We are a start-up that stages live encounters between a hidden performer and a visitor at a table. We need a table-top telepresence puppet robot: a torso with two arms and a stereo camera head. The performer moves an identical figure by hand behind a wall.

1. Two figures a year, as one pair. The first pair must face visitors within 12 weeks of order.
2. Parts for one figure should cost no more than 12,000 euros.
3. Each arm has four powered axes, each with at least 120° of travel, and reaches at least 550 mm from the shoulder.
4. Each arm joint gives 2.25 N m in both directions. Each hand lifts a 0.1 kg soft toy at full reach.
5. The arms follow the performer at up to 360°/s over 5 m of line, and the performer feels contact at the hands.
6. The head turns 80° each way and nods 45° down and 20° up, at 200°/s. Its lenses sit 60 to 85 mm apart.
7. The head stays below 750 mm above the table. One person carries the figure, so it weighs 10 kg at most.
8. It is fixed by M5 bolts from under the table, which we drill to suit. Any pipe run between the rooms is 8 mm copper.
9. The site offers 12 V DC, of which the figure may draw 150 W at most, and dry compressed air up to 1 MPa.
10. A stop at the figure, at the table's front or beside the performer, or a power cut, must leave the arms neither falling nor jumping. Restart needs a deliberate act.
11. Children sit within reach. The hands are soft, a leak must not stain or harm, and fingers must be kept out of the moving drives.
12. Worn parts are replaced on site with hand tools.

---

**Force through a wall**

The performer has to feel contact, so whatever links the two figures must work backwards as easily as forwards. I look at geared servos first. A 12 V servo of suitable size draws 5.2 A at stall; eight of them take 8 × 5.2 × 12 = 500 W, against the 150 W allowed, and their gears hide light contact.

Air alone is clean and light, but soft. Five metres of 6 mm bore hold 141 ml, while a joint that gives this torque sweeps about 6 ml. A pressure change of one twentieth would swallow the whole stroke.

Water is stiff and does not stain. Two water lines a joint would mean sixteen between the rooms. Instead, one closed water line moves each joint and a shared air preload pushes it back. That leaves eight water lines and one air line, and the preload takes up the slack.

**A joint small enough to hang on an arm**

Sliding seals would add friction at every touch, so I use rolling diaphragms: two single-acting cylinders side by side, one water and one air, each of 20 mm bore and 24 mm stroke. Their rods pull two toothed belts round one pulley. The effective diameter is midway between bore and 17 mm piston, so the area is 269 mm². At the diaphragm's 1.7 MPa, that is 457 N. Air at 0.85 MPa divides the span evenly, 228 N each way.

With 21 teeth of 3 mm pitch, the pulley's pitch radius is 10.03 mm and the torque 228 × 0.01003 = 2.29 N m. Twenty teeth would give 2.18 N m and fail. A 16 mm bore with a 13 mm piston would give only 1.4 N m. The joint turns 135° in 23.6 mm of stroke.

The straight arm is the worst load. I estimate 0.29 kg at 0.10 m, 0.24 kg at 0.24 m, 0.08 kg at 0.45 m and the toy at 0.64 m: 1.8 N m at the shoulder. The rest is for friction and hose drag.

At full pressure the belts pull the pulley with (457 + 228) × cos 9° = 677 N, or 339 N a bearing. The arm's bending adds to that, so I count on 0.4 kN. Flanged 8 × 16 × 5 bearings carry roughly 0.6 kN static.

The frame is two milled 6061 plates, 4.5 mm thick and 32 mm apart. Pulleys and belt clamps are 7075, because their teeth and shafts are small. A hardened 4 mm bar between the plates meets a notch on the moving side and ends the travel before a piston meets its bonnet.

**Four joints in a row**

Shoulder pitch sits on the torso, so its actuator does not load the arm. Abduction, twist and elbow follow, all with the same cylinders and plates. One design made many times suits two figures a year better than four specialised ones.

The links between them are awkward shapes. The yoke alone fills 93 × 70 × 43 mm, and milling it would turn most of a block into chips. The cost aim and the 12 weeks decide for printed ABS for yoke, elbow mount, forearm bracket and guards.

ABS creeps, so I don't trust friction there. Shoulder screws in reamed 4.03 mm holes carry the torque through yoke and elbow mount, and a disc spring under each head presses with 210 N at first and follows, more gently, as the plastic settles. A shim spreads that over 37 mm², 5.7 MPa. At the elbow, fourteen dowels at 7 mm radius drive the forearm: 2,290 / (14 × 7) = 23 N each.

The arm tubes are 12 mm carbon fibre. Even with the full 2.29 N m, the thinner forearm tube sees 26 MPa. Held by friction alone, a tube might slip and the arm drop. So a set screw goes through the lower hub into the upper tube, and a fifth bolt through bracket and forearm tube. The hands are moulded foam eggs; their simple two-part mould is the only one I accept. Each egg has a disc of soft loop tape on its end, to hold a toy.

**One rail for the torso**

A welded frame would need a jig and would fix every position. I saw column, beam and pedestal from one 66 mm square aluminium rail with a dovetail on each face. Milled clamps grip the dovetails, and screws enter ports in the rail's corners. The foot has sleeve nuts for four M5 bolts on an 82 mm square.

The head carries two USB cameras 74 mm apart. It needs little torque: cameras, lenses and their plate weigh about 0.15 kg, 45 mm ahead of the tilt axis, 0.07 N m. Two geared bus servos turn and nod it, since touch does not matter there. Cradle and fork are laser-cut, bent sheet, quick to make without tooling.

**Lines that move and lines that don't**

Eight copper risers start at the table top, each with a brazing socket for the 8 mm pipe, and end under a bulkhead plate behind the column. Two rigid aluminium lines feed the fixed pitch actuators, and six hoses loop to the moving ones. At 360°/s a joint needs 63 mm/s × 269 mm² = 17 ml/s, which is 0.6 m/s through a 6 mm valve. A thin air tube runs from bonnet to bonnet down each arm. The camera leads are clipped to the head's fork and run down the back. The arms have no electrics.

**What a stop does**

Each water line has a normally closed solenoid valve. A stop button or lost supply drops a self-holding relay, which cuts the servos and shuts all eight valves. Each joint then stands between its shut-in water and the air. Only the reset button starts the figure again. One button is in the pedestal; a socket takes the other two. On the arm's side of each valve, a relief valve opens at 1.7 MPa, so a hard push moves the joint before it harms a diaphragm. A fast push can raise that to 1.8 MPa, above the diaphragm's working pressure, so its maker has to confirm that it bears this.

**Putting it together**

I build each actuator on one plate: bearing, pulley, spacers, cylinders, clamps, then belts. The stop bar drops in last and the second plate closes it. Each arm is joined on the frame, from the shoulder down, before bulkhead and head go on. Then the lines are filled and flushed with the valves energised. To renew a belt, the air is dumped with the arms laid down; the hub or link outside one plate comes off, then the plate, with hex keys. To renew a diaphragm, the air is dumped in the same way, the water line is drained and the bonnet comes off, at the elbow after the printed mount. With the belt clamp held in pliers, the piston is turned off the rod by hand and drawn out with its diaphragm. The new pair goes on with a drop of low-strength thread locker, and the line is filled and flushed again.

**Check against the brief**

- Two a year: met in layout; only the foam needs a mould. The 12 weeks are to be confirmed with suppliers, and the rail section needs a stock source: a die for two figures would spoil both time and cost.
- Cost: not costed; the prices of all parts of one figure must be added up against the 12,000 euros before release. Printed links, bent sheet, a common rail and repeated actuators serve it.
- Travel and reach: met, 135° (123° with the larger pulley below) and about 639 mm to the tip of the egg, though the elbow stops 8° short of straight.
- Torque: missed. The joints give 2.29 N m on paper, 2% over the need before friction, and the relief valves open at the same 1.7 MPa. Belts commonly lose 2%, and 2.29 × 0.98 = 2.24 N m fails, so the pulley needs 23 teeth: 228 × 0.01098 = 2.50 N m, with 123° of travel and the stop bar 1 mm further out to clear the belts. The stop cam must grow with it, and the belt clamps move out by 1 mm; room for the cam beside the shoulder block, and for the elbow's clamp beside the forearm bracket, has to be worked out. A relief valve that opens 5% early leaves (434 − 228) × 0.01098 × 0.98 = 2.22 N m, too little, so each is checked on the bench and set again if it opens below 1.65 MPa, which leaves (444 − 228) × 0.01098 × 0.98 = 2.32 N m. The lift needs an estimated 1.8 N m. If covers and wider belts add 0.1 kg each to the twist and elbow drives, that grows by 0.1 × (0.10 + 0.24) × 9.81 = 0.33 to 2.2 N m, close under those 2.32 N m. The arm's masses must be worked out with the burst valves below, and the lift tested. One egg cannot grip: a plain one would need the other hand's help. So the 20 mm loop disc on its end takes a tab of hook tape sewn on the toy, and one hand can lift it; the hold is to be tested.
- Speed and feel over 5 m: to be tested.
- Head: travel met, 90° each way, 55° down and 25° up. Lens spacing met, 74 mm. The servos are good for about 270°/s; speed with the head on is to be tested.
- Height: met, about 670 mm with the head tipped fully up.
- Mass: about 7 kg by estimate, perhaps 8 with all valves and fittings, and 8 + 8 × 0.1 = 8.8 with the same 0.1 kg on every drive. Burst valves, larger pulleys and a second relay come on top, so all parts must be summed against the 10 kg; to be weighed.
- Table: met, four M5 bolts from below. Pipe: met for water, with eight sockets for 8 mm copper; missed for air, as the manifold's port for the twin figure takes 3.2 mm tube. It needs an adapter to 8 mm copper, which isn't in the model yet.
- Supply: met for power. Two stalled servos would take 10.4 A, valves and relay 2.1 A: 150 W, and a second relay's coil would add 1 W and break the limit. So the servos' drivers are set to hold each to 3 A, still plenty for the head's 0.07 N m: (2 × 3 + 2.1) × 12 = 97 W, or 98 W with that second relay. The cameras take their 5 V from the performer's computer. The air preload is 0.85 MPa, so site air of up to 1 MPa needs a regulator ahead of the inlet; the model has none yet.
- Stop: missed. The two remote buttons, to be boxed and wired in series on one lead, are still missing from the model and must be added; they also rely on one relay. If its contacts weld, neither button stops the figure, so it needs a second in series and a reset that refuses when either has welded; their place and wiring have to be worked out. How the arms behave at a stop is to be tested. A burst hose on the arm's side would let the air drive that joint to its end. A burst valve must stop that, in a deeper water port on each hosed joint, as the hose fitting fills the present one. It must stay open at the larger pulley's 69 mm/s × 269 mm² = 19 ml/s; its closing flow has to be tested.
- Soft hands: met, with 24 − 2 = 22 mm of foam beyond the tube's end. Fluid: the water carries a corrosion inhibitor for copper and aluminium; that it neither stains nor harms is to be tested.
- Fingers: missed. Abduction and elbow have no guard, because yoke and forearm swing there. On pitch and twist, slots or open faces in the guards would let a finger in to the belt clamps, so each guard is a closed pocket round them; the rods and the pulley above it are still within reach. Visitors need a barrier or supervision until that is solved. The guards must grow into closed covers round the whole drive; both bare joints need overlapping covers, on frame and moving link, that admit no finger at any angle. With the arm straight, the elbow's belt clamp comes within about 1 mm of the forearm bracket, so the bracket must start further out to let a cover between. The model below doesn't have these covers yet, nor the larger pulley, the second relay, the burst valves and the wider belts, and each must be made before its release.
- Service: met for belts and diaphragms. Bearings are pressed into the side plates, so spare plates must come with theirs fitted. A diaphragm is bonded to its piston, so a new one alone would need adhesive and time to cure. The spares are therefore pistons with the diaphragm already bonded on, and only low-strength thread locker holds the rod in its piston. Even at 5 MPa it parts at π × 3.5 × 5 × 5 × 1.75 = 480 N mm, or 0.48 N m, a turn by hand. The new joint need not wait for it to set, as the rod only ever pushes and the preload keeps it on the socket's floor. The belts' strength is missed: at full load their five clamped teeth carry about twice the usual running load, with friction under the cap to help. Sheared teeth would let the arm drop, so belts and clamps must be twice as wide, with the plates further apart to suit.

Two more places to watch: the forearm tube is gripped by printed halves whose bolts have no springs to follow creep, so it may gain some play round its cross bolt until disc springs and longer bolts are fitted, which must be drawn before release, and the fully folded forearm passes the cylinder flange with only 0.3 mm to spare. The elbow must lose its 135 − 123 = 12° at this fold, to make room for the cover.

design.py (build123d, millimetres) builds the pieces and their assembly, and ends with product, the parts list, where each made piece names the folder of its shop programs. Its other words: bodies: what moves as one, the first standing still; joins: how the copies of a body hold; joints: a tree, each at 0 in the pose drawn; stops: copies that meet at the end of a range; couples: gears, screws, belts and cables; cables: drawn only; order: each copy with the way it comes from, and how far; show: about six seconds of the product at work; stands: false if it is held, hung or bolted down; mounted: what a wall, door or bench holds; slings: cloth or cord fast to two bodies; bends: pressed aside as the other moves; yearly: how many are made in a year; spec: the ratings, loads, sizes and flows of such a product; drives: what moves each axis; tools: tool points with their payload. Part 1 of 4:

FILE: design.py
"""A table-top telepresence torso with two four-axis air and water arms and a stereo head."""
import functools
from collections import defaultdict
from math import asin, atan2, cos, degrees, hypot, pi, radians, sin, tan

from build123d import *


# ---- Actuator. Its frame: Z along the shaft, +Y toward the cylinders, air on +X, water on -X.
TRAVEL = 135                                # degrees of every arm joint
BELT_PITCH, TEETH = 3, 21
PITCH_R = TEETH * BELT_PITCH / (2 * pi)     # 135 degrees take 23.6 of the 24 mm stroke
MM_PER_DEGREE = radians(PITCH_R)
BAR = {"air": 8.5, "water": 17, "proof": 34}  # preload; the diaphragms' working pressure, at which a line's relief valve opens; bench test of a bonnet
SPLAY = 9                                   # each cylinder leans out by this
BELT_W, BELT_GAP = 7, 6
BELT_LAND, BELT_BACK = 0.2, 0.5             # AT3: inside and outside the pitch line; the 1.9 mm belt at its thinnest, which the cap must still nip
TOOTH_H, TOOTH_TIP, TOOTH_FLANK = 1.1, 1.5, 25  # AT3
TOOTH_PLAY = 0.05                           # the grooves of pulley and clamp are so much wider
PULLEY_W, WAIST_D, WAIST_W, SHOULDER_D = 21, 16, 5.6, 9.6
SHAFT_D, SHAFT_BORE, SHAFT_PLAY = 8, 4.2, 0.02  # the shaft slides through bearings and hubs
FLAT_W, FLAT_DEPTH = 5, 0.5                 # a flat under each hub's set screw
SHAFT_TAP = 7.5                             # M4 in the ends of the yoke's shaft, which is solid
SHAFT_LONG, SHAFT_YOKE = 35, 28             # from the middle to each end; the elbow's ends flush
PIN_SLIP = 2.03                             # reamed; a dowel is bonded into one piece and slides into the other
PIN_D, PIN_R, PIN_DEPTH, PINS = 2, 7, 4, 7  # drive pins in a pulley's face, one under every third tooth
STOP_D, STOP_L, STOP_AT = 4, 38, 12.9       # a bar from plate to plate ends the travel, and keeps a slack belt in its teeth
STOP_ROOM, STOP_LUG_R = 0.2, 3.6
STOP_SEAT = 3.1                             # it goes in after the belts, lies unbonded in a blind seat of each plate, and lifts out with one plate off
CAM_R, CAM_T, CAM_BORE, CAM_PINS = 13.8, 4, 9.7, (0, 2, 5)  # the notched cam that meets the bar
FITTED_D, FITTED_SLIP, FITTED_HEAD, FITTED_THREAD = 4, 4.03, (6.5, 2), 4  # shoulder screws in reamed holes carry the torque through the printed links
DISC_D, DISC_BORE, DISC_T, DISC_FREE = 8, 4.2, 0.4, 0.6  # a disc spring under each head clamps the link with 210 N, and follows as the ABS creeps
DISC_PRESSED, SHIM_T = 0.45, 0.5            # a steel shim spreads that to 5.7 MPa
SPOT_D, SPOT_SINK = 8.5, DISC_PRESSED + SHIM_T  # each seat is spot-faced to thickness, from the face that lies on the metal
EDGE_R = 0.8                                # the printed links' soft edges
BEARING_D, BEARING_W, BEARING_RIM_D, BEARING_RIM = 16, 5, 18, 1.1  # F688ZZ
BEARING_SEAT = BEARING_D - 0.01             # N7
PLATE_T, PLATE_IN = 4.5, 16
PLATE_OUT = PLATE_IN + PLATE_T
SHOULDER_END = PLATE_IN - BEARING_RIM - 0.05  # 0.1 of end play, so that the spacers never squeeze the bearings
SIDE_LUG, END_LUG, CROSSBAR_Y, LUG_R = 20.5, 19, 42, 3.9
SPACER_AT = {"air": (SIDE_LUG, 0), "water": (-SIDE_LUG, 0), "tail": (0, -END_LUG), "top": (0, END_LUG), "bar": (0, CROSSBAR_Y)}
SPACER_D, SPACER_TAP, SPACER_SINK = 5, 5, 2.6
MOUNT_HOLES = [(13, 0), (-13, 0), (0, -13), (9.2, 9.2), (-9.2, 9.2)]  # M3, round the bearing
BAR_HOLES = [(8.2, CROSSBAR_Y), (-8.2, CROSSBAR_Y)]                    # M3, in the crossbar
DOWELS_AT = [(11.5, 12.3), (16.2, -7.6)]    # they carry the abduction torque into the shoulder block
BODY_EDGE = [(0, -22.5), (15.5, -19.5), (19.2, -4), (19.4, 13), (13, 14), (10, 11.5), (0, 11.5)]
BODY_WINDOWS = [[(13.2, 4.8), (17.6, 4.8), (17.7, 11.5), (13.6, 12)], [(8.6, -7.2), (13.2, -7.2), (15.9, -10.6), (14.2, -17.6)],  # a corner is kept for a dowel
                [(3.2, -11), (7.1, -8.4), (13.2, -18.3), (5.3, -19.9)]]
WINDOW_R = 1.1
# Along a cylinder, from where its rod touches the pitch circle
CYLINDER_END, FLANGE_AT, SPLIT_AT, SEAT_AT, LUG_TOP, CEILING = 34.5, 49.5, 53.5, 52.8, 56.5, 67
ARM_EDGE = [(9, 3.4), (16, 3.8), (36, 6.9), (42, 7.6), (FLANGE_AT, 7.6)]  # lattice arm: along, half width
ARM_WINDOWS = [(40, 47.8, 3.3, 3.3), (29.5, 38.4, 3.9, 5), (17, 27.9, 2, 3.6)]  # from, to, half width at each
BORE, CYLINDER_D, FLANGE_D, PILOT_D, BONNET_D, CHAMBER_D = 20, 22, 31.6, 29.6, 25, 22.4
FLANGE_BLEND = 1.2
BEAD_R, BEAD_D, GROOVE_W, GROOVE_DEPTH = 12.8, 1.7, 2.1, 1.35  # bead squeezed by a fifth
WEB_T, WEB_ROOM, ROLL_LENGTH = 0.4, 0.35, 16.4                 # diaphragm wall and its two rolling skirts
EAR_R, M2_TAP = 2.1, 4
PLATE_EARS = [(u * 5.7, v * (PLATE_IN + PLATE_T / 2)) for u in (1, -1) for v in (1, -1)]
FREE_EARS = [(u * 15.3, v * 10) for u in (1, -1) for v in (1, -1)]
AIR_TOP, AIR_NECK_D, AIR_PORT_AT = 68.5, 12, 73.5       # M5 port
WATER_NECK_D, WATER_PORT_AT = 19.5, 79                  # M14 x 1.5 port
O_RING_SEAT = [(7.9, 0), (7.25, -2.4), (6.15, -3.5)]    # radius and depth of that port's seat, ISO 6149-1
PISTON_D, PISTON_L, PISTON_BORE, CROWN_AT = 17, 21, 15.2, 53.8  # crown at mid-stroke; at the end stop it stays 1 short of the ceiling
PORT_CHAMFER = 0.5
CROWN_T, PISTON_BOSS_D, PISTON_BOSS = 2, 6, 7.5
CROWN_GLUE = (13, 0.1)                      # recess for the adhesive that bonds the diaphragm to the crown
ROD_D, ROD_IN, ROD_SOCKET = 3.5, 5, 3.55                # both ends bottom in flat sockets and are bonded there, in the piston with low-strength thread locker
CLAMP_AT, CLAMP_L, CLAMP_W = -25.5, 16, 20.5            # its near end at mid-stroke
ROD_L = CROWN_AT - PISTON_BOSS - CLAMP_AT + 2 * ROD_IN
CLAMP_BACK = (4.2, 2.6)                                 # a wedge, so that the two clamps pass each other
CLAMP_BOSS_L, CLAMP_BOSS_H, CLAMP_SCREW, CAP_T = 6.2, 2.8, 10.2, 3
CLAMP_RIB = BELT_BACK - 0.15                            # the cap seats on it, and squeezes the belts by a twelfth, so that friction shares the pull with the five teeth
CLAMP_POCKET = 0.9
CLAMP_POCKETS = [[(1.2, 3.9), (1.2, 9.1), (8.4, 3.9)], [(3.2, 9.1), (12.4, 9.1), (10.2, 4)]]  # between the ribs of clamp and cap
CLAMP_WEDGE = degrees(atan2(CLAMP_BACK[0] - CLAMP_BACK[1], CLAMP_L))
WRAP = PITCH_R * radians(90 + SPLAY)                    # half of the belt that lies on the pulley
CLAMP_GROOVES = [(CLAMP_AT - WRAP) % BELT_PITCH + k * BELT_PITCH for k in range(-1, 5)]
GUARD_L, GUARD_WALL, GUARD_TIP_W = 62.5, 3.5, 29
GUARD_FACE, GUARD_ROOM = 22, 12.3           # its two faces start just below the tail spacer, and pass the belt clamps with 2 to spare
CLIP_R, CLIP_OFFSET, CLIP_BARB, CLIP_TOP, CLIP_GAP = 4.25, 0.45, 0.35, 2.4, 16  # its ends clip on to the side spacers; the inner jaws spring
GUARD_H = (31.6, 28.6)                                  # at its bosses and at its tip
STROKES = {"pitch": 10.1, "abduction": 9.2, "twist": 3.2, "elbow": 0}
# At mid-stroke a shaft's flats face this far round from +Y. Pitch and twist share a pulley, whose cam is set on by four pins
FLATS = {"pitch": 240, "abduction": 114, "twist": 240 - 4 * 360 / PINS, "elbow": 0}

# ---- Arms. Side -1 is the robot's right, at -X.
SHOULDER_Z, PITCH_X, SHOULDER_X = 401, 117, 169
TWIST_DROP, UPPER_ARM, FOREARM, CRANK = 100, 278, 338, 13  # forearm to the middle of its tip; its tube lies CRANK below the elbow
POSE = {-1: {"pitch": 4, "abduction": 3.6, "twist": 51.3}, 1: {"pitch": 0.7, "abduction": 4.9, "twist": 10.6}}
ELBOW_ANGLE = 75.2
TUBE_D, UPPER_TUBE_BORE, FORE_TUBE_BORE = 12, SHAFT_D, 10
HUB_GAP, HUB_T, TUBE_HUB_T, HUB_SLIT = 0.5, 7, 9, 1.5
HUB_HOLES = [(-7.8, -7.8), (7.8, -7.8), (7.8, 7.8), (-7.8, 7.8)]  # M3; the last, on the springing arm, stays empty
FLAT_AT = PLATE_OUT + HUB_GAP + HUB_T / 2
HUB_LOBE_R, HUB_WALL, HUB_EAR_W, HUB_EAR_TOP, HUB_PINCH = 3.3, 3.5, 9, 19.5, 15.7
BLOCK_FACE, BLOCK_BACK, BLOCK_H, BLOCK_SEAT = 24, 14.2, 28, 18  # from the abduction axis
BLOCK_EAR_R, BLOCK_EAR_T = 2.4, 5           # an ear at each end reaches the far dowel
YOKE_W, YOKE_LEG, YOKE_BASE, YOKE_TOP, YOKE_PAD_D, YOKE_SPOT = 31, 7, 10, 13.5, 43, 1
YOKE_IN = PLATE_OUT + HUB_GAP + HUB_T
YOKE_BOTTOM = PLATE_OUT - TWIST_DROP
COLLAR_D, COLLAR_H, COLLAR_GAP, COLLAR_SCREW, COLLAR_SEAT = 27, 10.5, 1, 9.4, 3.5
COLLAR_SET, TUBE_HOLE = FLAT_AT - PLATE_OUT - HUB_GAP, 3.05  # so far down, a set screw goes through collar and tube on to the shaft's flat
MOUNT_FOOT, MOUNT_UNDER, MOUNT_TOP, MOUNT_LEG, MOUNT_SOCKET = 35.5, 70, 76, 4, 3  # above the elbow axis
MOUNT_LOBE_R = 4.2
UPPER_TUBE_L = UPPER_ARM - MOUNT_TOP + MOUNT_SOCKET - TWIST_DROP - PLATE_OUT - HUB_GAP
CHEEK_IN, CHEEK_OUT, CHEEK_R, BRACKET_GAP = PULLEY_W / 2 + 0.2, 14.6, 14.5, 1
BRACKET_BLOCK, BRACKET_END, BRACKET_H, TUBE_FROM = 56, 85, 24, 57
BRACKET_BOLTS = [(x, -CRANK + y) for x in (59.5, 79.5) for y in (8.2, -8.2)] + [(69.5, -CRANK)]  # the last goes through the tube
NUT_SINK, BRACKET_NOSE, BRACKET_NOSE_R, BRACKET_BLEND = 1.2, 3.5, 7.4, 2.5
TIP_R, TIP_NECK, TIP_SOCKET = 24, 42, 2     # the egg; its socket ends past the middle
FORE_TUBE_L = FOREARM + TIP_SOCKET - TUBE_FROM
PATCH_D, PATCH_T = 20, 1.5                  # loop tape on the egg's end; the toy has the hooks

# ---- Frame: one rail section, a square body with a dovetail on each face
RAIL, DOVETAIL_W, DOVETAIL_H, DOVETAIL_LAND, DOVETAIL_ANGLE = 66, 47, 5, 1, 60
RAIL_WALL, RAIL_CORNER, PORT_D, PORT_TAP = 2, 22.4, 3.3, 13
PORTS = [(u * 28, v * 28) for u in (1, -1) for v in (1, -1)]
FOOT_W, FOOT_T, FOOT_SINK = 98, 10, 5
FOOT_WINDOW, CLAMP_WINDOW = (50, 50, 10), (46, 30, 6.5)  # lightening windows under the rails' hollows
FOOT_BOLTS = [(u * 41, v * 41) for u in (1, -1) for v in (1, -1)]
SLEEVE_D, SLEEVE_HEAD, SLEEVE_TAP = 7, (14, 1.8), 7.3  # sleeve nuts for the M5 bolts that come up through the table
CLAMP_FLOOR, CLAMP_TOP, CLAMP_SEAT = 8, 12.8, 3.6
JAW_L, JAW_LEG, JAW_GAP, JAW_HEEL, JAW_SCREWS = 50, 4, 0.5, 1.5, (-15, 15)  # the loose jaws rock on a heel at the back
COLUMN_TOP = SHOULDER_Z - RAIL / 2 - DOVETAIL_H - CLAMP_FLOOR
COLUMN_L, BEAM_L, PEDESTAL_L = COLUMN_TOP - FOOT_T, 174, 58
PEDESTAL_Z = 2 * SHOULDER_Z - COLUMN_TOP
POCKET_FROM, POCKET_H, POCKET_IN, POCKET_FLOOR = 4, 5, 24, 25.1  # nut pockets in the pedestal's corners; the floor keeps the nut from turning
BUTTON_UP, BUTTON_HOLE, BUTTON_WIRES_UP = 37, 22.3, 11       # the stop button and its grommet, in the pedestal's back
END_T, END_BOSS_D = 3.5, 46
END_BOSS = PITCH_X - PLATE_OUT - BEAM_L / 2
BADGE_AT, BADGE_W, BADGE_H, BADGE_EAR_D, BADGE_EAR_UP, BADGE_T = (57.5, 420), 80, 49, 29, 22, 3

# ---- Neck and head
NECK_T, STANDOFF_L = 6, 13
SERVO_W, SERVO_H, SERVO_FRONT, SERVO_REAR = 34, 52, 15.5, 54.5  # its frame: Z along the shaft, from the back of the case
SERVO_FLANGES, SERVO_FLANGE_T, SERVO_FLANGE_W = (5, 39.5), 4.5, 45
SERVO_HOLE_X, SERVO_HOLE_Y = 19.7, (4, 22, 40)
SERVO_SOCKET = (13, 21)                     # along the case, and height of the bus sockets' mouths
BUS_PITCH, BUS_KEY = 3, (0.5, 1.5)          # a rib beside the ground pole keys the plug
SERVO_PANEL = (20, 8, 0.8)                  # raised on the front of the lower case
HORN_D, HORN_T, HORN_HOLES = 32, 3.5, [(12 * cos(radians(22.5 + 45 * k)), 12 * sin(radians(22.5 + 45 * k))) for k in range(8)]
PAN_Y, PAN_ANGLE, TILT_ANGLE = -14, 27, 13
PAN_SERVO_Z = PEDESTAL_Z + PEDESTAL_L + NECK_T + STANDOFF_L - SERVO_FLANGES[0]
TILT_AHEAD, TILT_UP = 24, 28                # tilt axis from the face of the pan horn
CRADLE_T, CRADLE_H, CRADLE_Y = 2, 10.8, (-24, 20)
CRADLE_X = (SERVO_H / 2 - SERVO_FLANGES[1] - SERVO_FLANGE_T, SERVO_H / 2 - SERVO_FLANGES[0])  # inside its two flanges
FORK_T, FORK_WEB, FORK_WEB_H, FORK_EYE_R = 2, 33, 28, 16
FORK_IN = SERVO_H / 2 + HORN_T
FACE_UP, FACE_W, FACE_H, FACE_T, FACE_DISC_D = 29, 126, 40, 4, 47
FACE_SCREWS = [(u * 9.5, v * 9.5) for u in (1, -1) for v in (1, -1)]
EYE_X, CAMERA_W, CAMERA_L, CAMERA_FLANGE, LENS_D, LENS_L = 37, 30, 22, (48, 28, 3), 24, 11
CAMERA_LID, CAMERA_LID_SCREWS = 7, 23
CAMERA_SCREWS = [(u * 20.5, v * 10.5) for u in (1, -1) for v in (1, -1)]
USB_OUT, USB_PLUG = 4, (12, 8, 20)          # the plug sits outboard of the lens
LEAD_D, P_CLIP_BACK, P_CLIP_SPACER = 6, 23, 5  # a P-clip on each arm of the fork relieves the camera's plug
P_CLIP_W, P_CLIP_T, P_CLIP_SCREW, P_CLIP_END, P_CLIP_LEGS = 10, 1.2, 11, 16, 2.6
WIRE_D, SIGNAL_D, VALVE_LEAD_D = 2, 1.4, 3  # 1.3 mm2; 0.5 mm2; two cores of 0.25 mm2

# ---- Stop circuit, on the backs of beam and column
RAIL_FACE = RAIL / 2 + DOVETAIL_H
RELAY, RELAY_Z, RELAY_SCREWS = (28, 22, 35), SHOULDER_Z + 10, [(-19, 0), (19, 0)]
RELAY_PLUG, RELAY_PLUG_IN = (24, 16, 14), 6
RELAY_PINS = {"14": (-8, 4), "13": (0, 4), "24": (8, 4), "23": (-8, -4), "A1": (0, -4), "A2": (8, -4)}
SPLITTER, SPLITTER_Z, SPLITTER_SCREWS = (22, 52, 10), 322, [(-7, 30), (7, -30)]
SPLITTER_SOCKETS = {"pitch": (5, 18), "twist": (5, 6), "abduction": (5, -6), "elbow": (5, -18)}
VALVE_PLUG, VALVE_PLUG_IN, LUG_T = (5, 7, 11), 5, 2

# ---- Plumbing
BULKHEAD_Z, BULKHEAD_T = 189, 7
UNIONS = {"pitch": (60, 72), "elbow": (46, 104), "abduction": (22, 128), "twist": (16, 160)}
BULKHEAD_EDGE = [(60, 38.5, 20), (88, 68, 24), (34, 182, 24)]
BULKHEAD_SCREWS = [(-28, 42.2), (28, 42.2)]
BULKHEAD_BACK = RAIL / 2 + DOVETAIL_H + CLAMP_FLOOR  # the back of its clamp
GUSSET_T, GUSSET_L, GUSSET_END, GUSSET_WINDOW = 8, 66, 15, (27, -27, 22)  # props the plate on the clamp
GUSSET_TOP_SCREWS, GUSSET_BACK_SCREWS, GUSSET_TAP = (10, 58), (24, 56), 10.5  # from its corner
PANEL_AT, WIRE_HOLE = {"fuse": (-34, 56), "USB right": (-17, 56), "socket": (-14, 72), "USB left": (17, 56), "switch": (34, 56), "stop": (-33, 74), "reset": (33, 74)}, (14, 72)
GALLERY_L, GROMMET_D, GROMMET_WEB = 51, 12, RAIL_WALL
VALVE_D, VALVE_H, VALVE_INLET = 14, 30, (13, 20)  # the dump valve; height and reach of its inlet
MANIFOLD, MANIFOLD_Y, GALLERY_Z, MANIFOLD_PORTS, MANIFOLD_SCREWS = (56, 14, 20), 87.5, 12, (-20, -7, 7, 20), (-13.5, 13.5)
TUBE_SEAT = 7                               # a tube enters its fitting so far: ISO 8434-1, 8L and 10L
RISER_D, RISER_NUT_Z = 10, 145
RISER_L = RISER_NUT_Z + TUBE_SEAT
RISER_SOCKET = (8.1, 10)                    # EN 1254-1: the 8 mm pipe from the twin figure comes up through the table and is brazed in here
LINE_D, LINE_BEND, LINE_END_Z = 8, 20, 231.5  # rigid lines to the pitch actuators
ELBOW_RISE, ELBOW_NOSE, NOSE_THREAD, ELBOW_STUD = 14, 20, 8, 11
LONG_ELBOW_RISE, LONG_ELBOW_NOSE = 24, 18   # as it is screwed in, its nose swings clear of the arm's tube
HOSE_D, AIR_D, HOSE_END_L = 12, 3.2, 25
TEE_RISE, TEE_L, STRAIGHT_L = 15.5, 30, 15.5
ADAPTER_H, STOP_VALVE_H = 28, 59
STOP_VALVE_D, STOP_VALVE_HEX, STOP_VALVE_BORE = 22, 19, 6
LINE_VALVE_Z, LINE_VALVE_H = 378, 54        # a rigid line has its stop valve behind the beam
STANDPIPE_L = LINE_VALVE_Z - LINE_END_Z + 2 * TUBE_SEAT
RELIEF_UP, LEAD_UP, LEAD_OUT = 14, 36, 14   # a stop valve's side port and lead
RELIEF_L, RELIEF_OUTLET = 20, (12, 8.5)     # along a water relief valve, and out from it
RELIEF_WAYS = {"pitch": -1, "elbow": -1, "abduction": 1, "twist": 1}  # inward or outward
PITCH_DRAIN, DRAIN_D = (14, 113), 3.4       # the relief valves drain through the bulkhead, behind its electrics

# ---- Fasteners: clearance hole, pitch, heads, nut (across flats, height) and key.
# Screws and nuts go in with medium thread locker; beside ABS, with a grade that plastics bear.
LEAD_IN = 0.3
CLEAR = {2: 2.2, 2.5: 2.7, 3: 3.4, 4: 4.5}
PITCH = {2: 0.4, 2.5: 0.45, 3: 0.5, 4: 0.7, 5: 0.8}
CAP_HEAD = {2: 3.8, 2.5: 4.5, 3: 5.5, 4: 7}
BUTTON_HEAD = {2.5: (4.7, 1.4), 3: (5.7, 1.65), 4: (7.6, 2.2)}
NUT = {2.5: (5, 2), 3: (5.5, 2.4), 4: (7, 3.2)}
KEY = {2: 1.5, 2.5: 2, 3: 2.5, 4: 3}


# ======== Helpers ========
UP = (Align.CENTER, Align.CENTER, Align.MIN)
DOWN = (Align.CENTER, Align.CENTER, Align.MAX)


def outline(points):
    """A face through (x, y) or (x, y, corner radius)."""
    with BuildSketch(mode=Mode.PRIVATE) as sketch:
        with BuildLine():
            Polyline(*[p[:2] for p in points], close=True)
        make_face()
        for p in points:
            if len(p) > 2 and p[2]:
                fillet(sketch.vertices().sort_by_distance((p[0], p[1], 0))[0], p[2])
    face = sketch.sketch_local.face()
    return face if face.normal_at().Z > 0 else -face


def both_sides(half):
    """The points of a right half, followed by their mirror images."""
    return [*half, *[(-p[0], *p[1:]) for p in half[::-1] if p[0]]]


def rims(piece, d):
    """The circular edges of that diameter."""
    return piece.edges().filter_by(GeomType.CIRCLE).filter_by(lambda edge: abs(2 * edge.radius - d) < 1e-6)


def lathe(points):
    """The (radius, z) section of a round piece, ready to revolve about Z."""
    return Plane.XZ * outline(points)


def drilled(d, depth):
    """Section of a blind tapped hole from z = 0 down: thread to depth, then the tap drill's room and point."""
    core, end = (d - PITCH[d]) / 2, depth + 2 * PITCH[d]
    return lathe([(0, 0), (d / 2, 0), (d / 2, -depth), (core, -depth), (core, -end), (0, -end - 0.6 * core)])


@functools.cache
def dowel_hole():
    """Reamed for the dowel; the drill goes a little further."""
    r, core = PIN_SLIP / 2, PIN_D / 2 - 0.05
    with BuildPart(mode=Mode.PRIVATE) as hole:
        revolve(lathe([(0, 0), (r, 0), (r, -PIN_DEPTH), (core, -PIN_DEPTH), (core, -PIN_DEPTH - 0.5), (0, -PIN_DEPTH - 0.5 - 0.6 * core)]), Axis.Z)
    return hole.part


@functools.cache
def blind_thread(d, depth):
    with BuildPart(mode=Mode.PRIVATE) as hole:
        revolve(drilled(d, depth), Axis.Z)
    return hole.part


def facing(origin, way, x=None):
    """A place whose Z points along way."""
    return Location(Plane(origin=origin, z_dir=way, x_dir=x))


def splayed(side):
    """Frame of the air (1) or water (-1) side: origin on the pitch circle, Y along the rod, X outward on the air side and inward on the water side."""
    return Rot(0, 0, -side * SPLAY) * Pos(side * PITCH_R, 0, 0)


def on_arm(u, t):
    """A point of the plate, u outward from the air cylinder's axis and t along it."""
    return tuple((splayed(1) * Pos(u, t)).position)[:2]


def hexagon(flats, z0, z1):
    """A hexagonal prism about Z."""
    return Pos(0, 0, z0) * Solid.extrude(Face(Wire.make_polygon([(flats / 2 / cos(pi / 6) * cos(k * pi / 3), flats / 2 / cos(pi / 6) * sin(k * pi / 3)) for k in range(6)])), (0, 0, z1 - z0))


# ======== Standard parts ========
def make_screw(standard, d, length):
    tip = [(0, -length), (d * 0.38, -length), (d / 2, d * 0.12 - length)]
    with BuildPart() as screw:
        if standard == "ISO4762":
            r, top = CAP_HEAD[d] / 2, d
            revolve(lathe([*tip, (d / 2, 0), (r, 0), (r, 0.9 * d), (0.9 * r, d), (0, d)]), Axis.Z)
        elif standard == "ISO7380":
            r, top = BUTTON_HEAD[d][0] / 2, BUTTON_HEAD[d][1]
            revolve(lathe([*tip, (d / 2, 0), (r, 0), (r, 0.15 * top), (0.88 * r, 0.5 * top), (0.68 * r, 0.82 * top), (0.45 * r, top), (0, top)]), Axis.Z)
        elif standard == "ISO4026":
            top = 0
            revolve(lathe([*tip, (d / 2, 0), (0, 0)]), Axis.Z)
        else:
            top = 0
            revolve(lathe([*tip, (d / 2, -0.62 * d), (1.12 * d, 0), (0, 0)]), Axis.Z)
        key = {"ISO4762": KEY.get(d), "ISO4026": d / 2}.get(standard, 0.62 * d)
        add(hexagon(key, top - 0.42 * d, top), mode=Mode.SUBTRACT)
    return screw.part


def make_nut(d):
    return fitting([], [(NUT[d][0], 0, NUT[d][1])], [(d, 0, NUT[d][1])])


def make_sleeve_nut():
    head, high = SLEEVE_HEAD
    with BuildPart() as nut:
        revolve(lathe([(0, high), (head / 2, high, 1.2), (head / 2, 0), (SLEEVE_D / 2, 0), (SLEEVE_D / 2, -FOOT_T), (2.5, -FOOT_T), (2.5, SLEEVE_TAP - FOOT_T), (0, SLEEVE_TAP - FOOT_T)]), Axis.Z)
        add(hexagon(4, high - 3.5, high), mode=Mode.SUBTRACT)
    return nut.part


def make_fitted_screw(length):
    """Low-head shoulder screw; its shoulder seats on z = 0."""
    r, (head, high) = FITTED_D / 2, FITTED_HEAD
    with BuildPart() as screw:
        revolve(lathe([(0, -FITTED_THREAD), (1.2, -FITTED_THREAD), (1.5, 0.3 - FITTED_THREAD), (1.5, -0.6), (1.2, -0.6), (1.2, 0), (r - 0.1, 0), (r, 0.1), (r, length),
                       (head / 2, length), (head / 2, length + high, 1.2), (0, length + high)]), Axis.Z)
        add(hexagon(2, length + 0.5, length + high), mode=Mode.SUBTRACT)
    return screw.part


def make_disc_spring():
    """DIN 2093 A, unloaded; its outer edge stands on z = 0."""
    with BuildPart() as disc:
        revolve(lathe([(DISC_D / 2, 0), (DISC_D / 2, DISC_T), (DISC_BORE / 2, DISC_FREE), (DISC_BORE / 2, DISC_FREE - DISC_T)]), Axis.Z)
    return disc.part


def make_shim():
    return fitting([(DISC_D, 0, SHIM_T)], [], [(FITTED_D + 0.1, 0, SHIM_T)])


def make_dowel(d, length):
    with BuildPart() as dowel:
        Cylinder(d / 2, length, align=UP)
        chamfer(dowel.edges().filter_by(GeomType.CIRCLE), d / 10)
    return dowel.part


def make_bearing_outer():
    """Outer ring with shields; the flange's seat is on z = 0 and the ring points up."""
    top = BEARING_W - BEARING_RIM
    with BuildPart() as ring:
        revolve(lathe([(5.35, 0.3 - BEARING_RIM), (7, 0.3 - BEARING_RIM), (7, -BEARING_RIM), (BEARING_RIM_D / 2, -BEARING_RIM), (BEARING_RIM_D / 2, 0),
                       (BEARING_D / 2, 0), (BEARING_D / 2, top - 0.2), (BEARING_D / 2 - 0.2, top), (7, top), (7, top - 0.3), (5.35, top - 0.3)]), Axis.Z)
    return ring.part


def make_bearing_inner():
    with BuildPart() as ring:
        with Locations((0, 0, -BEARING_RIM)):
            Cylinder(5.3, BEARING_W, align=UP)
        Hole(SHAFT_D / 2)
    return ring.part


# ======== Actuator ========
def make_side_plate():
    """Lattice plate; its inner face is on z = 0."""
    arm = [on_arm(w, t) for t, w in ARM_EDGE] + [on_arm(-w, t) for t, w in ARM_EDGE[::-1]]
    windows = BODY_WINDOWS + [[on_arm(-a, t0), on_arm(a, t0), on_arm(b, t1), on_arm(-b, t1)] for t0, t1, a, b in ARM_WINDOWS]
    with BuildPart() as plate:
        with BuildSketch():
            add(outline(both_sides(BODY_EDGE)))
            with Locations(*SPACER_AT.values()):
                Circle(LUG_R)
            with Locations((0, END_LUG - 4)):
                Rectangle(5, 8)
            with Locations((0, STOP_AT)):
                Circle(STOP_LUG_R)
            with Locations((0, CROSSBAR_Y + 0.3)):
                Rectangle(24, 8.4)
            for side in (1, -1):
                add(outline([(side * x, y) for x, y in arm]))
                for window in windows:
                    add(outline([(side * x, y, WINDOW_R) for x, y in window]), mode=Mode.SUBTRACT)
        extrude(amount=PLATE_T)
        with Locations((0, 0, PLATE_T)):
            Hole(BEARING_SEAT / 2)
            with Locations(*SPACER_AT.values()):
                CounterBoreHole(CLEAR[2.5] / 2, 2.5, SPACER_SINK)
            with Locations(*MOUNT_HOLES, *BAR_HOLES):
                Hole(1.5)
            with Locations(*both_sides(DOWELS_AT)):
                Hole(PIN_SLIP / 2)
        with Locations((0, STOP_AT, 0)):  # reamed; the flat drill goes a little further
            Cylinder(FITTED_SLIP / 2, STOP_SEAT, align=UP, mode=Mode.SUBTRACT)
            Cylinder(STOP_D / 2 - 0.1, STOP_SEAT + 0.5, align=UP, mode=Mode.SUBTRACT)
        chamfer(rims(plate, BEARING_SEAT), LEAD_IN)
        with Locations(*plate_end_holes()):
            add(blind_thread(2, M2_TAP), mode=Mode.SUBTRACT)
    return plate.part


def plate_end_holes():
    """Mouths of the four M2 holes that take the cylinders' long screws."""
    return [splayed(side) * facing((u, FLANGE_AT, PLATE_T / 2), (0, 1, 0)) for side in (1, -1) for u, v in PLATE_EARS if v > 0]


def eared_flange():
    """Outline that cylinder and bonnets share: a disc with eight ears."""
    with BuildSketch(mode=Mode.PRIVATE) as flange:
        Circle(FLANGE_D / 2)
        for x, y in PLATE_EARS + FREE_EARS:
            with Locations(Rot(0, 0, degrees(atan2(y, x))) * Pos(hypot(x, y) - 2.5, 0)):
                SlotCenterToCenter(5, 2 * EAR_R)
    return flange.sketch_local


def make_cylinder():
    land = SEAT_AT - WEB_ROOM
    with BuildPart() as cylinder:
        extrude(Plane.XY.offset(FLANGE_AT) * eared_flange(), SPLIT_AT - FLANGE_AT)
        revolve(lathe([(0, CYLINDER_END), (CYLINDER_D / 2 - 0.3, CYLINDER_END), (CYLINDER_D / 2, CYLINDER_END + 0.3), (CYLINDER_D / 2, FLANGE_AT, FLANGE_BLEND),
                       (BEAD_R, FLANGE_AT), (BEAD_R, SPLIT_AT), (0, SPLIT_AT)]), Axis.Z)
        # Bore with a rolling edge, clamping land and pilot recess
        revolve(lathe([(0, CYLINDER_END), (BORE / 2, CYLINDER_END), (BORE / 2, land, 0.8), (BEAD_R, land), (BEAD_R, SEAT_AT), (PILOT_D / 2, SEAT_AT),
                       (PILOT_D / 2, SPLIT_AT), (0, SPLIT_AT)]), Axis.Z, mode=Mode.SUBTRACT)
        with BuildSketch(Plane.XY.offset(SEAT_AT)):  # groove for the bead
            Circle(BEAD_R + GROOVE_W / 2)
            Circle(BEAD_R - GROOVE_W / 2, mode=Mode.SUBTRACT)
        extrude(amount=-GROOVE_DEPTH, mode=Mode.SUBTRACT)
        with Locations(*[(*p, SPLIT_AT) for p in PLATE_EARS]):
            Hole(CLEAR[2] / 2)
        with Locations(*[(*p, SPLIT_AT) for p in FREE_EARS]):
            Hole(1)
    return cylinder.part


def bonnet_dome(water):
    """Outside of a bonnet from its port down to the flange, as (radius, z, corner radius)."""
    skirt = [(BONNET_D / 2, LUG_TOP + 1.5), (BONNET_D / 2 + 1.5, LUG_TOP)]
    if water:
        return [(WATER_NECK_D / 2 - 0.5, WATER_PORT_AT), (WATER_NECK_D / 2, WATER_PORT_AT - 0.5), (WATER_NECK_D / 2, CEILING + 3.5), (BONNET_D / 2, CEILING + 0.5, 2), *skirt]
    return [(AIR_NECK_D / 2 - 0.5, AIR_PORT_AT), (AIR_NECK_D / 2, AIR_PORT_AT - 0.5), (AIR_NECK_D / 2, AIR_TOP, 1), (BONNET_D / 2, AIR_TOP, 3), *skirt]


def bonnet(water):
    dome, pilot = bonnet_dome(water), PILOT_D / 2 - 0.03
    with BuildPart() as cap:
        extrude(Plane.XY.offset(SPLIT_AT) * eared_flange(), LUG_TOP - SPLIT_AT)
        revolve(lathe([(0, dome[0][1]), *dome, (pilot, SPLIT_AT), (pilot, SEAT_AT + 0.3), (pilot - 0.3, SEAT_AT), (0, SEAT_AT)]), Axis.Z)
        # The chamber
        revolve(lathe([(0, SEAT_AT), (CHAMBER_D / 2, SEAT_AT), (CHAMBER_D / 2, CEILING, 1.8), (0, CEILING)]), Axis.Z, mode=Mode.SUBTRACT)
        with Locations((0, 0, dome[0][1])):
            Hole(7 if water else 2.5)
        if water:
            revolve(Pos(0, 0, WATER_PORT_AT) * lathe([(0, 0), *O_RING_SEAT, (0, O_RING_SEAT[-1][1])]), Axis.Z, mode=Mode.SUBTRACT)
            chamfer(rims(cap, 14).group_by(Axis.Z)[0], PORT_CHAMFER)  # no burr of the thread faces the diaphragm
        with Locations(*[(*p, LUG_TOP) for p in PLATE_EARS + FREE_EARS]):
            Hole(CLEAR[2] / 2)
    return cap.part


def make_air_bonnet():
    return bonnet(False)


def make_water_bonnet():
    return bonnet(True)


def make_piston():
    """A light cup; the crown is on z = 0. The diaphragm is bonded to it, so a vented piston can neither drop out nor slip off centre. A spare comes as the bonded pair."""
    with BuildPart() as piston:
        revolve(lathe([(0, 0), (PISTON_D / 2, 0, 1.5), (PISTON_D / 2, -PISTON_L), (PISTON_BORE / 2, -PISTON_L), (PISTON_BORE / 2, -CROWN_T),
                       (PISTON_BOSS_D / 2, -CROWN_T), (PISTON_BOSS_D / 2, -PISTON_BOSS), (0, -PISTON_BOSS)]), Axis.Z)
        Cylinder(CROWN_GLUE[0] / 2, CROWN_GLUE[1], align=DOWN, mode=Mode.SUBTRACT)
        with Locations(facing((0, 0, -PISTON_BOSS), (0, 0, -1))):
            Cylinder(ROD_SOCKET / 2, ROD_IN, align=DOWN, mode=Mode.SUBTRACT)
    return piston.part


def make_rod():
    with BuildPart() as rod:
        Cylinder(ROD_D / 2, ROD_L, align=UP)
        chamfer(rod.edges().filter_by(GeomType.CIRCLE), LEAD_IN)
    return rod.part


def make_diaphragm(stroke):
    """The rolling diaphragm as it lies with its piston so far out from mid-stroke."""
    crown, outer, inner = CROWN_AT - stroke, BORE / 2, PISTON_D / 2
    fold, land = (SEAT_AT + crown - ROLL_LENGTH) / 2, SEAT_AT - WEB_ROOM
    with BuildPart() as diaphragm:
        with BuildSketch(Plane.XZ):
            add(outline([(0, crown), (inner, crown, 1.5), (inner, fold, 0.7), (outer, fold, 0.7), (outer, land, 0.8), (BEAD_R, land), (BEAD_R, land + WEB_T),
                         (outer - WEB_T, land + WEB_T, 0.8 + WEB_T), (outer - WEB_T, fold + WEB_T, 0.3), (inner + WEB_T, fold + WEB_T, 0.3),
                         (inner + WEB_T, crown + WEB_T, 1.5 + WEB_T), (0, crown + WEB_T)]))
            with Locations((BEAD_R, SEAT_AT - GROOVE_DEPTH + BEAD_D / 2)):
                Circle(BEAD_D / 2)
        revolve(axis=Axis.Z)
    return diaphragm.part


def tooth(play=0):
    """Section of an AT3 tooth, or with play of its groove. X runs along the pitch line, and Y points out from it."""
    tip, high = (TOOTH_TIP + play) / 2, TOOTH_H + 0.1
    return outline(both_sides([(tip, -BELT_LAND - TOOTH_H), (tip + high * tan(radians(TOOTH_FLANK)), high - BELT_LAND - TOOTH_H)]))


def pulley_grooves(joint):
    """At mid-stroke one of them faces the cylinders."""
    return [Rot(0, 0, 360 * k / TEETH - FLATS[joint]) * Pos(0, PITCH_R) * tooth(TOOTH_PLAY) for k in range(TEETH)]


def shaft_end(end):
    """One end of a pulley, from its face in to the rim, as (radius, z)."""
    r, half = (SHAFT_D - SHAFT_PLAY) / 2, PULLEY_W / 2
    return [(r - 0.5, end), (r, end - 0.5), (r, SHOULDER_END), (SHOULDER_D / 2, SHOULDER_END), (SHOULDER_D / 2, half), (PITCH_R - BELT_LAND, half)]


def pulley(joint, end, tapped=False):
    """Split AT3 pulley, in one piece with its shaft, which reaches end each way. The elbow's drives by pins in both faces, the others by a flat on each end."""
    half = PULLEY_W / 2
    side = [(WAIST_D / 2, WAIST_W / 2), (PITCH_R - BELT_LAND, WAIST_W / 2), *shaft_end(end)[::-1], (0 if tapped else SHAFT_BORE / 2, end)]
    with BuildPart() as wheel:
        revolve(lathe(side + [(r, -z) for r, z in side[::-1]]), Axis.Z)
        with BuildSketch():
            add(pulley_grooves(joint))
        extrude(amount=half, both=True, mode=Mode.SUBTRACT)
        with Locations(*pulley_holes(joint)):
            add(dowel_hole(), mode=Mode.SUBTRACT)
        if joint != "elbow":
            with Locations(*[(0, SHAFT_D / 2, s * FLAT_AT) for s in (1, -1)]):
                Box(SHAFT_D, 2 * FLAT_DEPTH, FLAT_W, mode=Mode.SUBTRACT)
        if tapped:
            with Locations(*[facing((0, 0, s * end), (0, 0, s)) for s in (1, -1)]):
                add(blind_thread(4, SHAFT_TAP), mode=Mode.SUBTRACT)
    return wheel.part


def pins(side):
    """Places of the drive pins on one face of a pulley that stands at mid-stroke."""
    return [Rot(0, 0, 360 * k / PINS) * facing((0, -PIN_R, side * PULLEY_W / 2), (0, 0, side)) for k in range(PINS)]


def pulley_holes(joint):
    """Mouths of the pins' holes, in the pulley's own frame."""
    return [Rot(0, 0, -FLATS[joint]) * mouth for mouth in pins(1) + pins(-1) * (joint == "elbow")]


def make_pulley():
    return pulley("pitch", SHAFT_LONG)


def make_yoke_pulley():
    return pulley("abduction", SHAFT_YOKE, tapped=True)


def make_elbow_pulley():
    return pulley("elbow", PLATE_OUT)


def stop_notch():
    """The room that the stop bar sweeps; its round ends meet the bar at the ends of the travel."""
    sweep = TRAVEL - 2 * degrees(STOP_ROOM / STOP_AT)
    with BuildSketch(mode=Mode.PRIVATE) as notch:
        with BuildLine(mode=Mode.PRIVATE) as path:
            CenterArc((0, 0), STOP_AT, 90 - sweep / 2, sweep)
        SlotArc(path.wire(), STOP_D + 2 * STOP_ROOM)
    return notch.sketch_local


def cam_pins():
    return [tuple(pins(1)[k].position)[:2] for k in CAM_PINS]


def make_stop_cam():
    """Pinned to a pulley's face. It takes a push past the end of the travel straight into the frame, and spares belts, rods and diaphragms."""
    with BuildPart() as cam:
        with BuildSketch():
            Circle(CAM_R)
            add(stop_notch(), mode=Mode.SUBTRACT)
        extrude(amount=CAM_T)
        Hole(CAM_BORE / 2)
        with Locations(*cam_pins()):
            Hole(PIN_SLIP / 2)
        chamfer(rims(cam, CAM_BORE).group_by(Axis.Z)[0], LEAD_IN)
    return cam.part


def on_belt(along, out):
    """A point so far along the pitch line from the top of the pulley, and out from it."""
    turn = max(-WRAP, min(WRAP, along)) / PITCH_R
    run = along - turn * PITCH_R
    return (PITCH_R + out) * sin(turn) + run * cos(turn), (PITCH_R + out) * cos(turn) - run * sin(turn)


def make_belt(stroke):
    """An open AT3 belt of 39 teeth, as it lies with its +X end drawn out by stroke."""
    reach = WRAP - CLAMP_AT + CLAMP_L
    count = int(reach / BELT_PITCH)
    with BuildPart() as belt:
        with BuildSketch():
            with BuildLine():
                for out in (BELT_BACK, -BELT_LAND):
                    Line(on_belt(stroke - reach, out), on_belt(-WRAP, out))
                    ThreePointArc(on_belt(-WRAP, out), on_belt(0, out), on_belt(WRAP, out))
                    Line(on_belt(WRAP, out), on_belt(stroke + reach, out))
                for end in (stroke - reach, stroke + reach):
                    Line(on_belt(end, BELT_BACK), on_belt(end, -BELT_LAND))
            make_face()
            for along in [stroke + k * BELT_PITCH for k in range(-count, count + 1)]:
                add(Pos(on_belt(along, 0)) * Rot(0, 0, -max(-WRAP, min(WRAP, along)) / MM_PER_DEGREE) * tooth())
        extrude(amount=BELT_W / 2, both=True)
    return belt.part


def make_belt_clamp():
    """Toothed wedge on the rod's tip. X runs away from the pulley, Z outward from the pitch line."""
    with BuildPart() as clamp:
        extrude(Plane.XZ * outline([(0, -CLAMP_BACK[0]), (CLAMP_L, -CLAMP_BACK[1]), (CLAMP_L, -BELT_LAND), (0, -BELT_LAND)]), CLAMP_W / 2, both=True)
        with BuildSketch(Plane.XZ):  # AT3 grooves
            with Locations(*[(x, 0) for x in CLAMP_GROOVES]):
                add(tooth(TOOTH_PLAY))
        extrude(amount=CLAMP_W / 2, both=True, mode=Mode.SUBTRACT)
        for length, top in ((CLAMP_L, CLAMP_RIB), (CLAMP_BOSS_L, CLAMP_BOSS_H)):  # rib between the belts, boss for the rod
            with Locations((length / 2, 0, top)):
                Box(length, WAIST_W, top + 2, align=DOWN)
        for side in (1, -1):  # lightening pockets in the back
            for pocket in CLAMP_POCKETS:
                extrude(Pos(0, 0, -CLAMP_BACK[0]) * Rot(0, -CLAMP_WEDGE, 0) * outline([(x, side * y, WINDOW_R) for x, y in pocket]), CLAMP_POCKET, mode=Mode.SUBTRACT)
        with Locations(facing((0, 0, 0), (-1, 0, 0))):
            Cylinder(ROD_SOCKET / 2, ROD_IN, align=DOWN, mode=Mode.SUBTRACT)
        with Locations((CLAMP_SCREW, 0, CLAMP_RIB)):
            Hole(1.5)
    return clamp.part


def make_clamp_cap():
    """Holds both belts in the clamp's grooves; its notch sits round the rod boss."""
    notch, half = WAIST_W / 2 + 0.15, CLAMP_W / 2
    with BuildPart() as cap:
        extrude(outline([(0, notch), (CLAMP_BOSS_L + 0.4, notch, 1), (CLAMP_BOSS_L + 0.4, -notch, 1), (0, -notch), (0, -half, 1), (CLAMP_L, -half, 1), (CLAMP_L, half, 1), (0, half, 1)]), CAP_T)
        with BuildSketch(Plane.XY.offset(CAP_T)):
            add([outline([(x, side * y, WINDOW_R) for x, y in pocket]) for side in (1, -1) for pocket in CLAMP_POCKETS])
        extrude(amount=-CLAMP_POCKET, mode=Mode.SUBTRACT)
        with Locations((CLAMP_SCREW, 0, CAP_T)):
            CounterSinkHole(CLEAR[3] / 2, 3.36, counter_sink_angle=90)
    return cap.part


def make_spacer():
    with BuildPart() as spacer:
        Cylinder(SPACER_D / 2, 2 * PLATE_IN)
        chamfer(spacer.edges().filter_by(GeomType.CIRCLE), 0.3)
        with Locations(*[facing((0, 0, side * PLATE_IN), (0, 0, side)) for side in (1, -1)]):
            add(blind_thread(2.5, SPACER_TAP), mode=Mode.SUBTRACT)
    return spacer.part


def make_guard():
    """Closed pocket round the rod tips and belt clamps. It clips on to the two side spacers, and pulls off by itself."""
    r, tip = SPACER_D / 2 + 0.05, GUARD_TIP_W / 2
    out, barb = SIDE_LUG + CLIP_OFFSET + CLIP_R - 0.4, CLIP_BARB - SPACER_D / 2
    rise = r * cos(asin(-barb / r))
    mouth = [(r, 0), (r, CLIP_R), (barb - (CLIP_R - rise) * tan(radians(25)), CLIP_R), (barb, rise), (0, 0)]  # with a lead-in over the barb
    with BuildPart() as guard:
        with BuildSketch():
            add(outline(both_sides([(out, 0), (tip + 0.8, -GUARD_L, 6)])))
            add(outline(both_sides([(out - GUARD_WALL, 1), (tip + 1.2 - GUARD_WALL, GUARD_WALL - GUARD_L, 3)])), mode=Mode.SUBTRACT)
            for side in (1, -1):
                with Locations((side * (SIDE_LUG + CLIP_OFFSET), 0)):
                    Circle(CLIP_R)
                with Locations((side * SIDE_LUG, 0)):
                    Circle(r, mode=Mode.SUBTRACT)
                add(outline([(side * (SIDE_LUG + x), y) for x, y in mouth]), mode=Mode.SUBTRACT)
        extrude(amount=GUARD_H[0] / 2, both=True)
        for z in (GUARD_ROOM, -GUARD_H[0] / 2):  # the two faces, which end inside the walls
            extrude(Pos(0, 0, z) * outline(both_sides([(out - 5.2, -GUARD_FACE), (tip - 1.5, 2.5 - GUARD_L)])), GUARD_H[0] / 2 - GUARD_ROOM)
        side_view = Plane(origin=(0, 0, 0), x_dir=(0, 0, -1), z_dir=(1, 0, 0))
        extrude(side_view * outline(both_sides([(GUARD_H[0] / 2, CLIP_TOP), (GUARD_H[0] / 2, -6), (GUARD_H[1] / 2, -GUARD_L - 1)])), 30, both=True, mode=Mode.INTERSECT)
        Box(2 * SIDE_LUG, 2 * CLIP_R + 2, CLIP_GAP, mode=Mode.SUBTRACT)  # parts each inner jaw into two fingers
    return guard.part


# ======== Arm links ========
def hub(bore, thick, slit=True):
    """Four-lobed clamp hub, slit through its ear."""
    with BuildPart() as piece:
        with BuildSketch():
            Circle(bore / 2 + HUB_WALL)
            for turn in (45, -45):
                SlotCenterToCenter(2 * hypot(*HUB_HOLES[0]), 2 * HUB_LOBE_R, rotation=turn)
            with Locations((0, HUB_EAR_TOP / 2)):
                RectangleRounded(HUB_EAR_W, HUB_EAR_TOP, 0.8)
            Rectangle(SHAFT_D + 2 * HUB_WALL, HUB_HOLES[2][1] + HUB_LOBE_R, align=(Align.CENTER, Align.MIN))
        extrude(amount=thick)
        with Locations((0, 0, thick)):
            Hole(bore / 2)
            with Locations(*HUB_HOLES):
                Hole(1.5)
        chamfer(rims(piece, bore), LEAD_IN)
        if slit:
            with Locations((0, HUB_EAR_TOP / 2 + 1, 0)):
                Box(HUB_SLIT, HUB_EAR_TOP, thick, align=UP, mode=Mode.SUBTRACT)
        for side, d in ((-1, CLEAR[3]), (1, 3)):  # pinch screw: clear in the springing arm, tapped in the other
            with Locations(facing((0, HUB_PINCH, thick / 2), (side, 0, 0))):
                Cylinder(d / 2, HUB_EAR_W, align=UP, mode=Mode.SUBTRACT)
        with Locations(facing((0, 0, thick / 2), (0, -1, 0))):  # set screw, opposite the slit
            Cylinder(1.5, bore, align=UP, mode=Mode.SUBTRACT)
    return piece.part


def make_clamp_hub():
    return hub(SHAFT_D, HUB_T)


def make_tube_hub():
    return hub(TUBE_D, TUBE_HUB_T)


def block_end(at):
    """A hole of the side plate, as the shoulder block sees it."""
    return tuple((Rot(0, 0, SPLAY) * Pos(at)).position)[:2]

def make_shoulder_block():
    """Takes the place of a side spacer in the abduction actuator, and carries it on the pitch hub."""
    x, y = block_end(DOWELS_AT[0])
    top, clear = y + BLOCK_EAR_R, hypot(x, y) - BLOCK_EAR_R  # the ears' slanted side passes the stop cam
    reach = clear * hypot(x, y)
    with BuildPart() as block:
        extrude(outline([(BLOCK_BACK, -BLOCK_H / 2, 1), (BLOCK_FACE, -BLOCK_H / 2, 1), (BLOCK_FACE, top, 1), ((reach - y * top) / x, top, BLOCK_EAR_R),
                         (BLOCK_BACK, (reach - x * BLOCK_BACK) / y, 4.5)]), PLATE_IN, both=True)
        Box(2 * BLOCK_BACK, 3 * top, 2 * (PLATE_IN - BLOCK_EAR_T), mode=Mode.SUBTRACT)  # room for belts and clamp
        with Locations(facing((BLOCK_BACK, 0, 0), (-1, 0, 0))):
            Hole(SHAFT_D / 2 + 0.1)
            with Locations(*HUB_HOLES):
                CounterBoreHole(CLEAR[3] / 2, 3, BLOCK_SEAT - BLOCK_BACK)
        chamfer(rims(block, SHAFT_D + 0.2).group_by(Axis.X)[-1], LEAD_IN)
        with Locations((x, y, 0)):
            Hole(PIN_SLIP / 2)
        for side in (1, -1):
            with Locations(facing((*block_end(SPACER_AT["air"]), side * PLATE_IN), (0, 0, side))):
                add(blind_thread(2.5, SPACER_TAP), mode=Mode.SUBTRACT)
            with Locations(facing((*block_end(DOWELS_AT[1]), side * PLATE_IN), (0, 0, side))):
                add(dowel_hole(), mode=Mode.SUBTRACT)
    return block.part


def yoke_screws():
    """The spot faces of the yoke's shoulder screws, and the length of each hole."""
    base, leg = YOKE_BASE - SPOT_SINK, YOKE_LEG - YOKE_SPOT - SPOT_SINK
    return [(Pos(*p, YOKE_BOTTOM + base), base) for p in MOUNT_HOLES[:3]] + [(facing((x, s * (YOKE_IN + leg), z), (0, s, 0)), leg) for s in (1, -1) for x, z in HUB_HOLES]


def make_yoke():
    """Upper arm: hangs from both ends of the abduction shaft and carries the twist actuator."""
    out, floor = YOKE_IN + YOKE_LEG, YOKE_BOTTOM + YOKE_BASE
    pilot = CAP_HEAD[4] + 0.3  # the head of a screw in each end of the shaft centres a leg
    with BuildPart() as yoke:
        extrude(Plane.YZ * outline(both_sides([(out, YOKE_BOTTOM, 19), (out, YOKE_TOP, 1), (YOKE_IN, YOKE_TOP, 1), (YOKE_IN, -YOKE_TOP), (YOKE_IN - 3, floor, 11)])), YOKE_W / 2, both=True)
        fillet(yoke.edges().group_by(Axis.X)[0] + yoke.edges().group_by(Axis.X)[-1], EDGE_R)
        with Locations((0, 0, YOKE_BOTTOM)):
            Cylinder(YOKE_PAD_D / 2, YOKE_BASE, align=UP)
        with Locations((0, 0, floor + 1)):
            Cylinder(SHAFT_D / 2 + 2, 2 * YOKE_BASE, align=DOWN, mode=Mode.SUBTRACT)
        with BuildSketch(Plane.XZ):
            Circle(pilot / 2)
        extrude(amount=out, both=True, mode=Mode.SUBTRACT)
        for seat, length in yoke_screws():
            with Locations(seat):
                Cylinder(SPOT_D / 2, 3, align=UP, mode=Mode.SUBTRACT)
                Cylinder(FITTED_SLIP / 2, length, align=DOWN, mode=Mode.SUBTRACT)
        chamfer(rims(yoke, pilot), LEAD_IN)
    return yoke.part


def collar_half(tapped):
    """Half of the split collar that squeezes the slit tube on to the twist shaft; it lies on +Y."""
    with BuildPart() as half:
        Cylinder(COLLAR_D / 2, COLLAR_H)
        Hole(TUBE_D / 2)
        split(bisect_by=Plane.ZX.offset(COLLAR_GAP / 2))
        for side in (1, -1):
            with Locations(facing((side * COLLAR_SCREW, 0, 0), (0, 1, 0))):
                Cylinder(1.5 if tapped else CLEAR[3] / 2, COLLAR_D, align=UP, mode=Mode.SUBTRACT)
            if not tapped:  # seats for the heads, open to the side
                with BuildSketch(Plane.XZ.offset(-COLLAR_SEAT)):
                    with Locations((side * (COLLAR_SCREW + 3), 0)):
                        SlotCenterToCenter(6, 6)
                extrude(amount=-COLLAR_D, mode=Mode.SUBTRACT)
        if tapped:
            with Locations(facing((0, 0, COLLAR_H / 2 - COLLAR_SET), (0, 1, 0))):
                Cylinder(1.5, COLLAR_D, align=UP, mode=Mode.SUBTRACT)
    return half.part


def make_collar_cap():
    return collar_half(False)


def make_collar_base():
    return collar_half(True)


def make_upper_tube():
    """Carbon tube; its upper end is slit, and drilled for the collar's set screw. Its lower end has a hole for each arm, and the hub's set screw pins it through one of them."""
    with BuildPart() as tube:
        Cylinder(TUBE_D / 2, UPPER_TUBE_L, align=DOWN)
        Hole(UPPER_TUBE_BORE / 2)
        Box(TUBE_D, COLLAR_GAP, SHAFT_LONG - PLATE_OUT, align=DOWN, mode=Mode.SUBTRACT)
        with Locations(facing((0, 0, -COLLAR_SET), (0, 1, 0))):
            Cylinder(TUBE_HOLE / 2, TUBE_D, align=UP, mode=Mode.SUBTRACT)
        for side, pose in POSE.items():  # from the shaft's flat round to the hub's set screw
            turn = 90 * (1 - side) - 90 - side * (pose["twist"] - FLATS["twist"]) - STROKES["twist"] / MM_PER_DEGREE
            with Locations(Rot(0, 0, turn) * facing((0, 0, MOUNT_SOCKET + TUBE_HUB_T / 2 - UPPER_TUBE_L), (0, 1, 0))):
                Cylinder(TUBE_HOLE / 2, TUBE_D, align=UP, mode=Mode.SUBTRACT)
    return tube.part


def make_fore_tube():
    with BuildPart() as tube:
        Cylinder(TUBE_D / 2, FORE_TUBE_L, align=UP)
        Hole(FORE_TUBE_BORE / 2)
        with Locations(facing((0, 0, BRACKET_BOLTS[-1][0] - TUBE_FROM), (1, 0, 0))):  # for the bracket's middle bolt
            Cylinder(CLEAR[2.5] / 2 + 0.05, 2 * TUBE_D, mode=Mode.SUBTRACT)
    return tube.part


def mount_screws():
    """The spot faces of the stirrup's shoulder screws, and the length of each hole."""
    top, leg = MOUNT_TOP - MOUNT_UNDER - SPOT_SINK, MOUNT_LEG - SPOT_SINK
    return [(facing((x, MOUNT_TOP - top, z), (0, -1, 0)), top) for x, z in HUB_HOLES] + [
        (facing((*p, s * (PLATE_OUT + leg)), (0, 0, s)), leg) for s in (1, -1) for p in BAR_HOLES]


def make_elbow_mount():
    """Stirrup over the elbow actuator, in that actuator's frame."""
    inner, out = PLATE_OUT + 0.02, PLATE_OUT + MOUNT_LEG
    front = Plane(origin=(0, 0, 0), x_dir=(0, 0, -1), z_dir=(1, 0, 0))
    with BuildPart() as mount:
        extrude(front * outline(both_sides([(inner, MOUNT_UNDER, 8), (inner, MOUNT_FOOT, 1), (out, MOUNT_FOOT), (out, MOUNT_TOP, 12)])), 20, both=True)
        extrude(outline(both_sides([(15, MOUNT_FOOT, 5), (10.8, MOUNT_UNDER - 1, 20), (10.8, MOUNT_TOP + 1)])), 30, both=True, mode=Mode.INTERSECT)
        outside = mount.faces().filter_by(lambda face: abs(face.center().Z) > out - 0.01 or face.center().Y > MOUNT_UNDER + 1 and abs(face.center().X) < 1)
        fillet(outside.edges().filter_by(lambda edge: abs(edge.center().X) > 5 or edge.center().Y < MOUNT_FOOT + 1), EDGE_R)
        with Locations(facing((0, MOUNT_TOP, 0), (0, 1, 0))):
            with Locations(*HUB_HOLES):
                Cylinder(MOUNT_LOBE_R, MOUNT_TOP - MOUNT_UNDER, align=DOWN)
            Cylinder(TUBE_D / 2 + 0.15, MOUNT_SOCKET, align=DOWN, mode=Mode.SUBTRACT)
        for seat, length in mount_screws():
            with Locations(seat):
                Cylinder(SPOT_D / 2, 3, align=UP, mode=Mode.SUBTRACT)
                Cylinder(FITTED_SLIP / 2, length, align=DOWN, mode=Mode.SUBTRACT)
        chamfer(rims(mount, TUBE_D + 0.3).group_by(Axis.Y)[-1], LEAD_IN)
    return mount.part


def bracket_pins():
    return [tuple((Rot(0, 0, 90 - ELBOW_ANGLE) * p).position)[:2] for p in pins(1)]
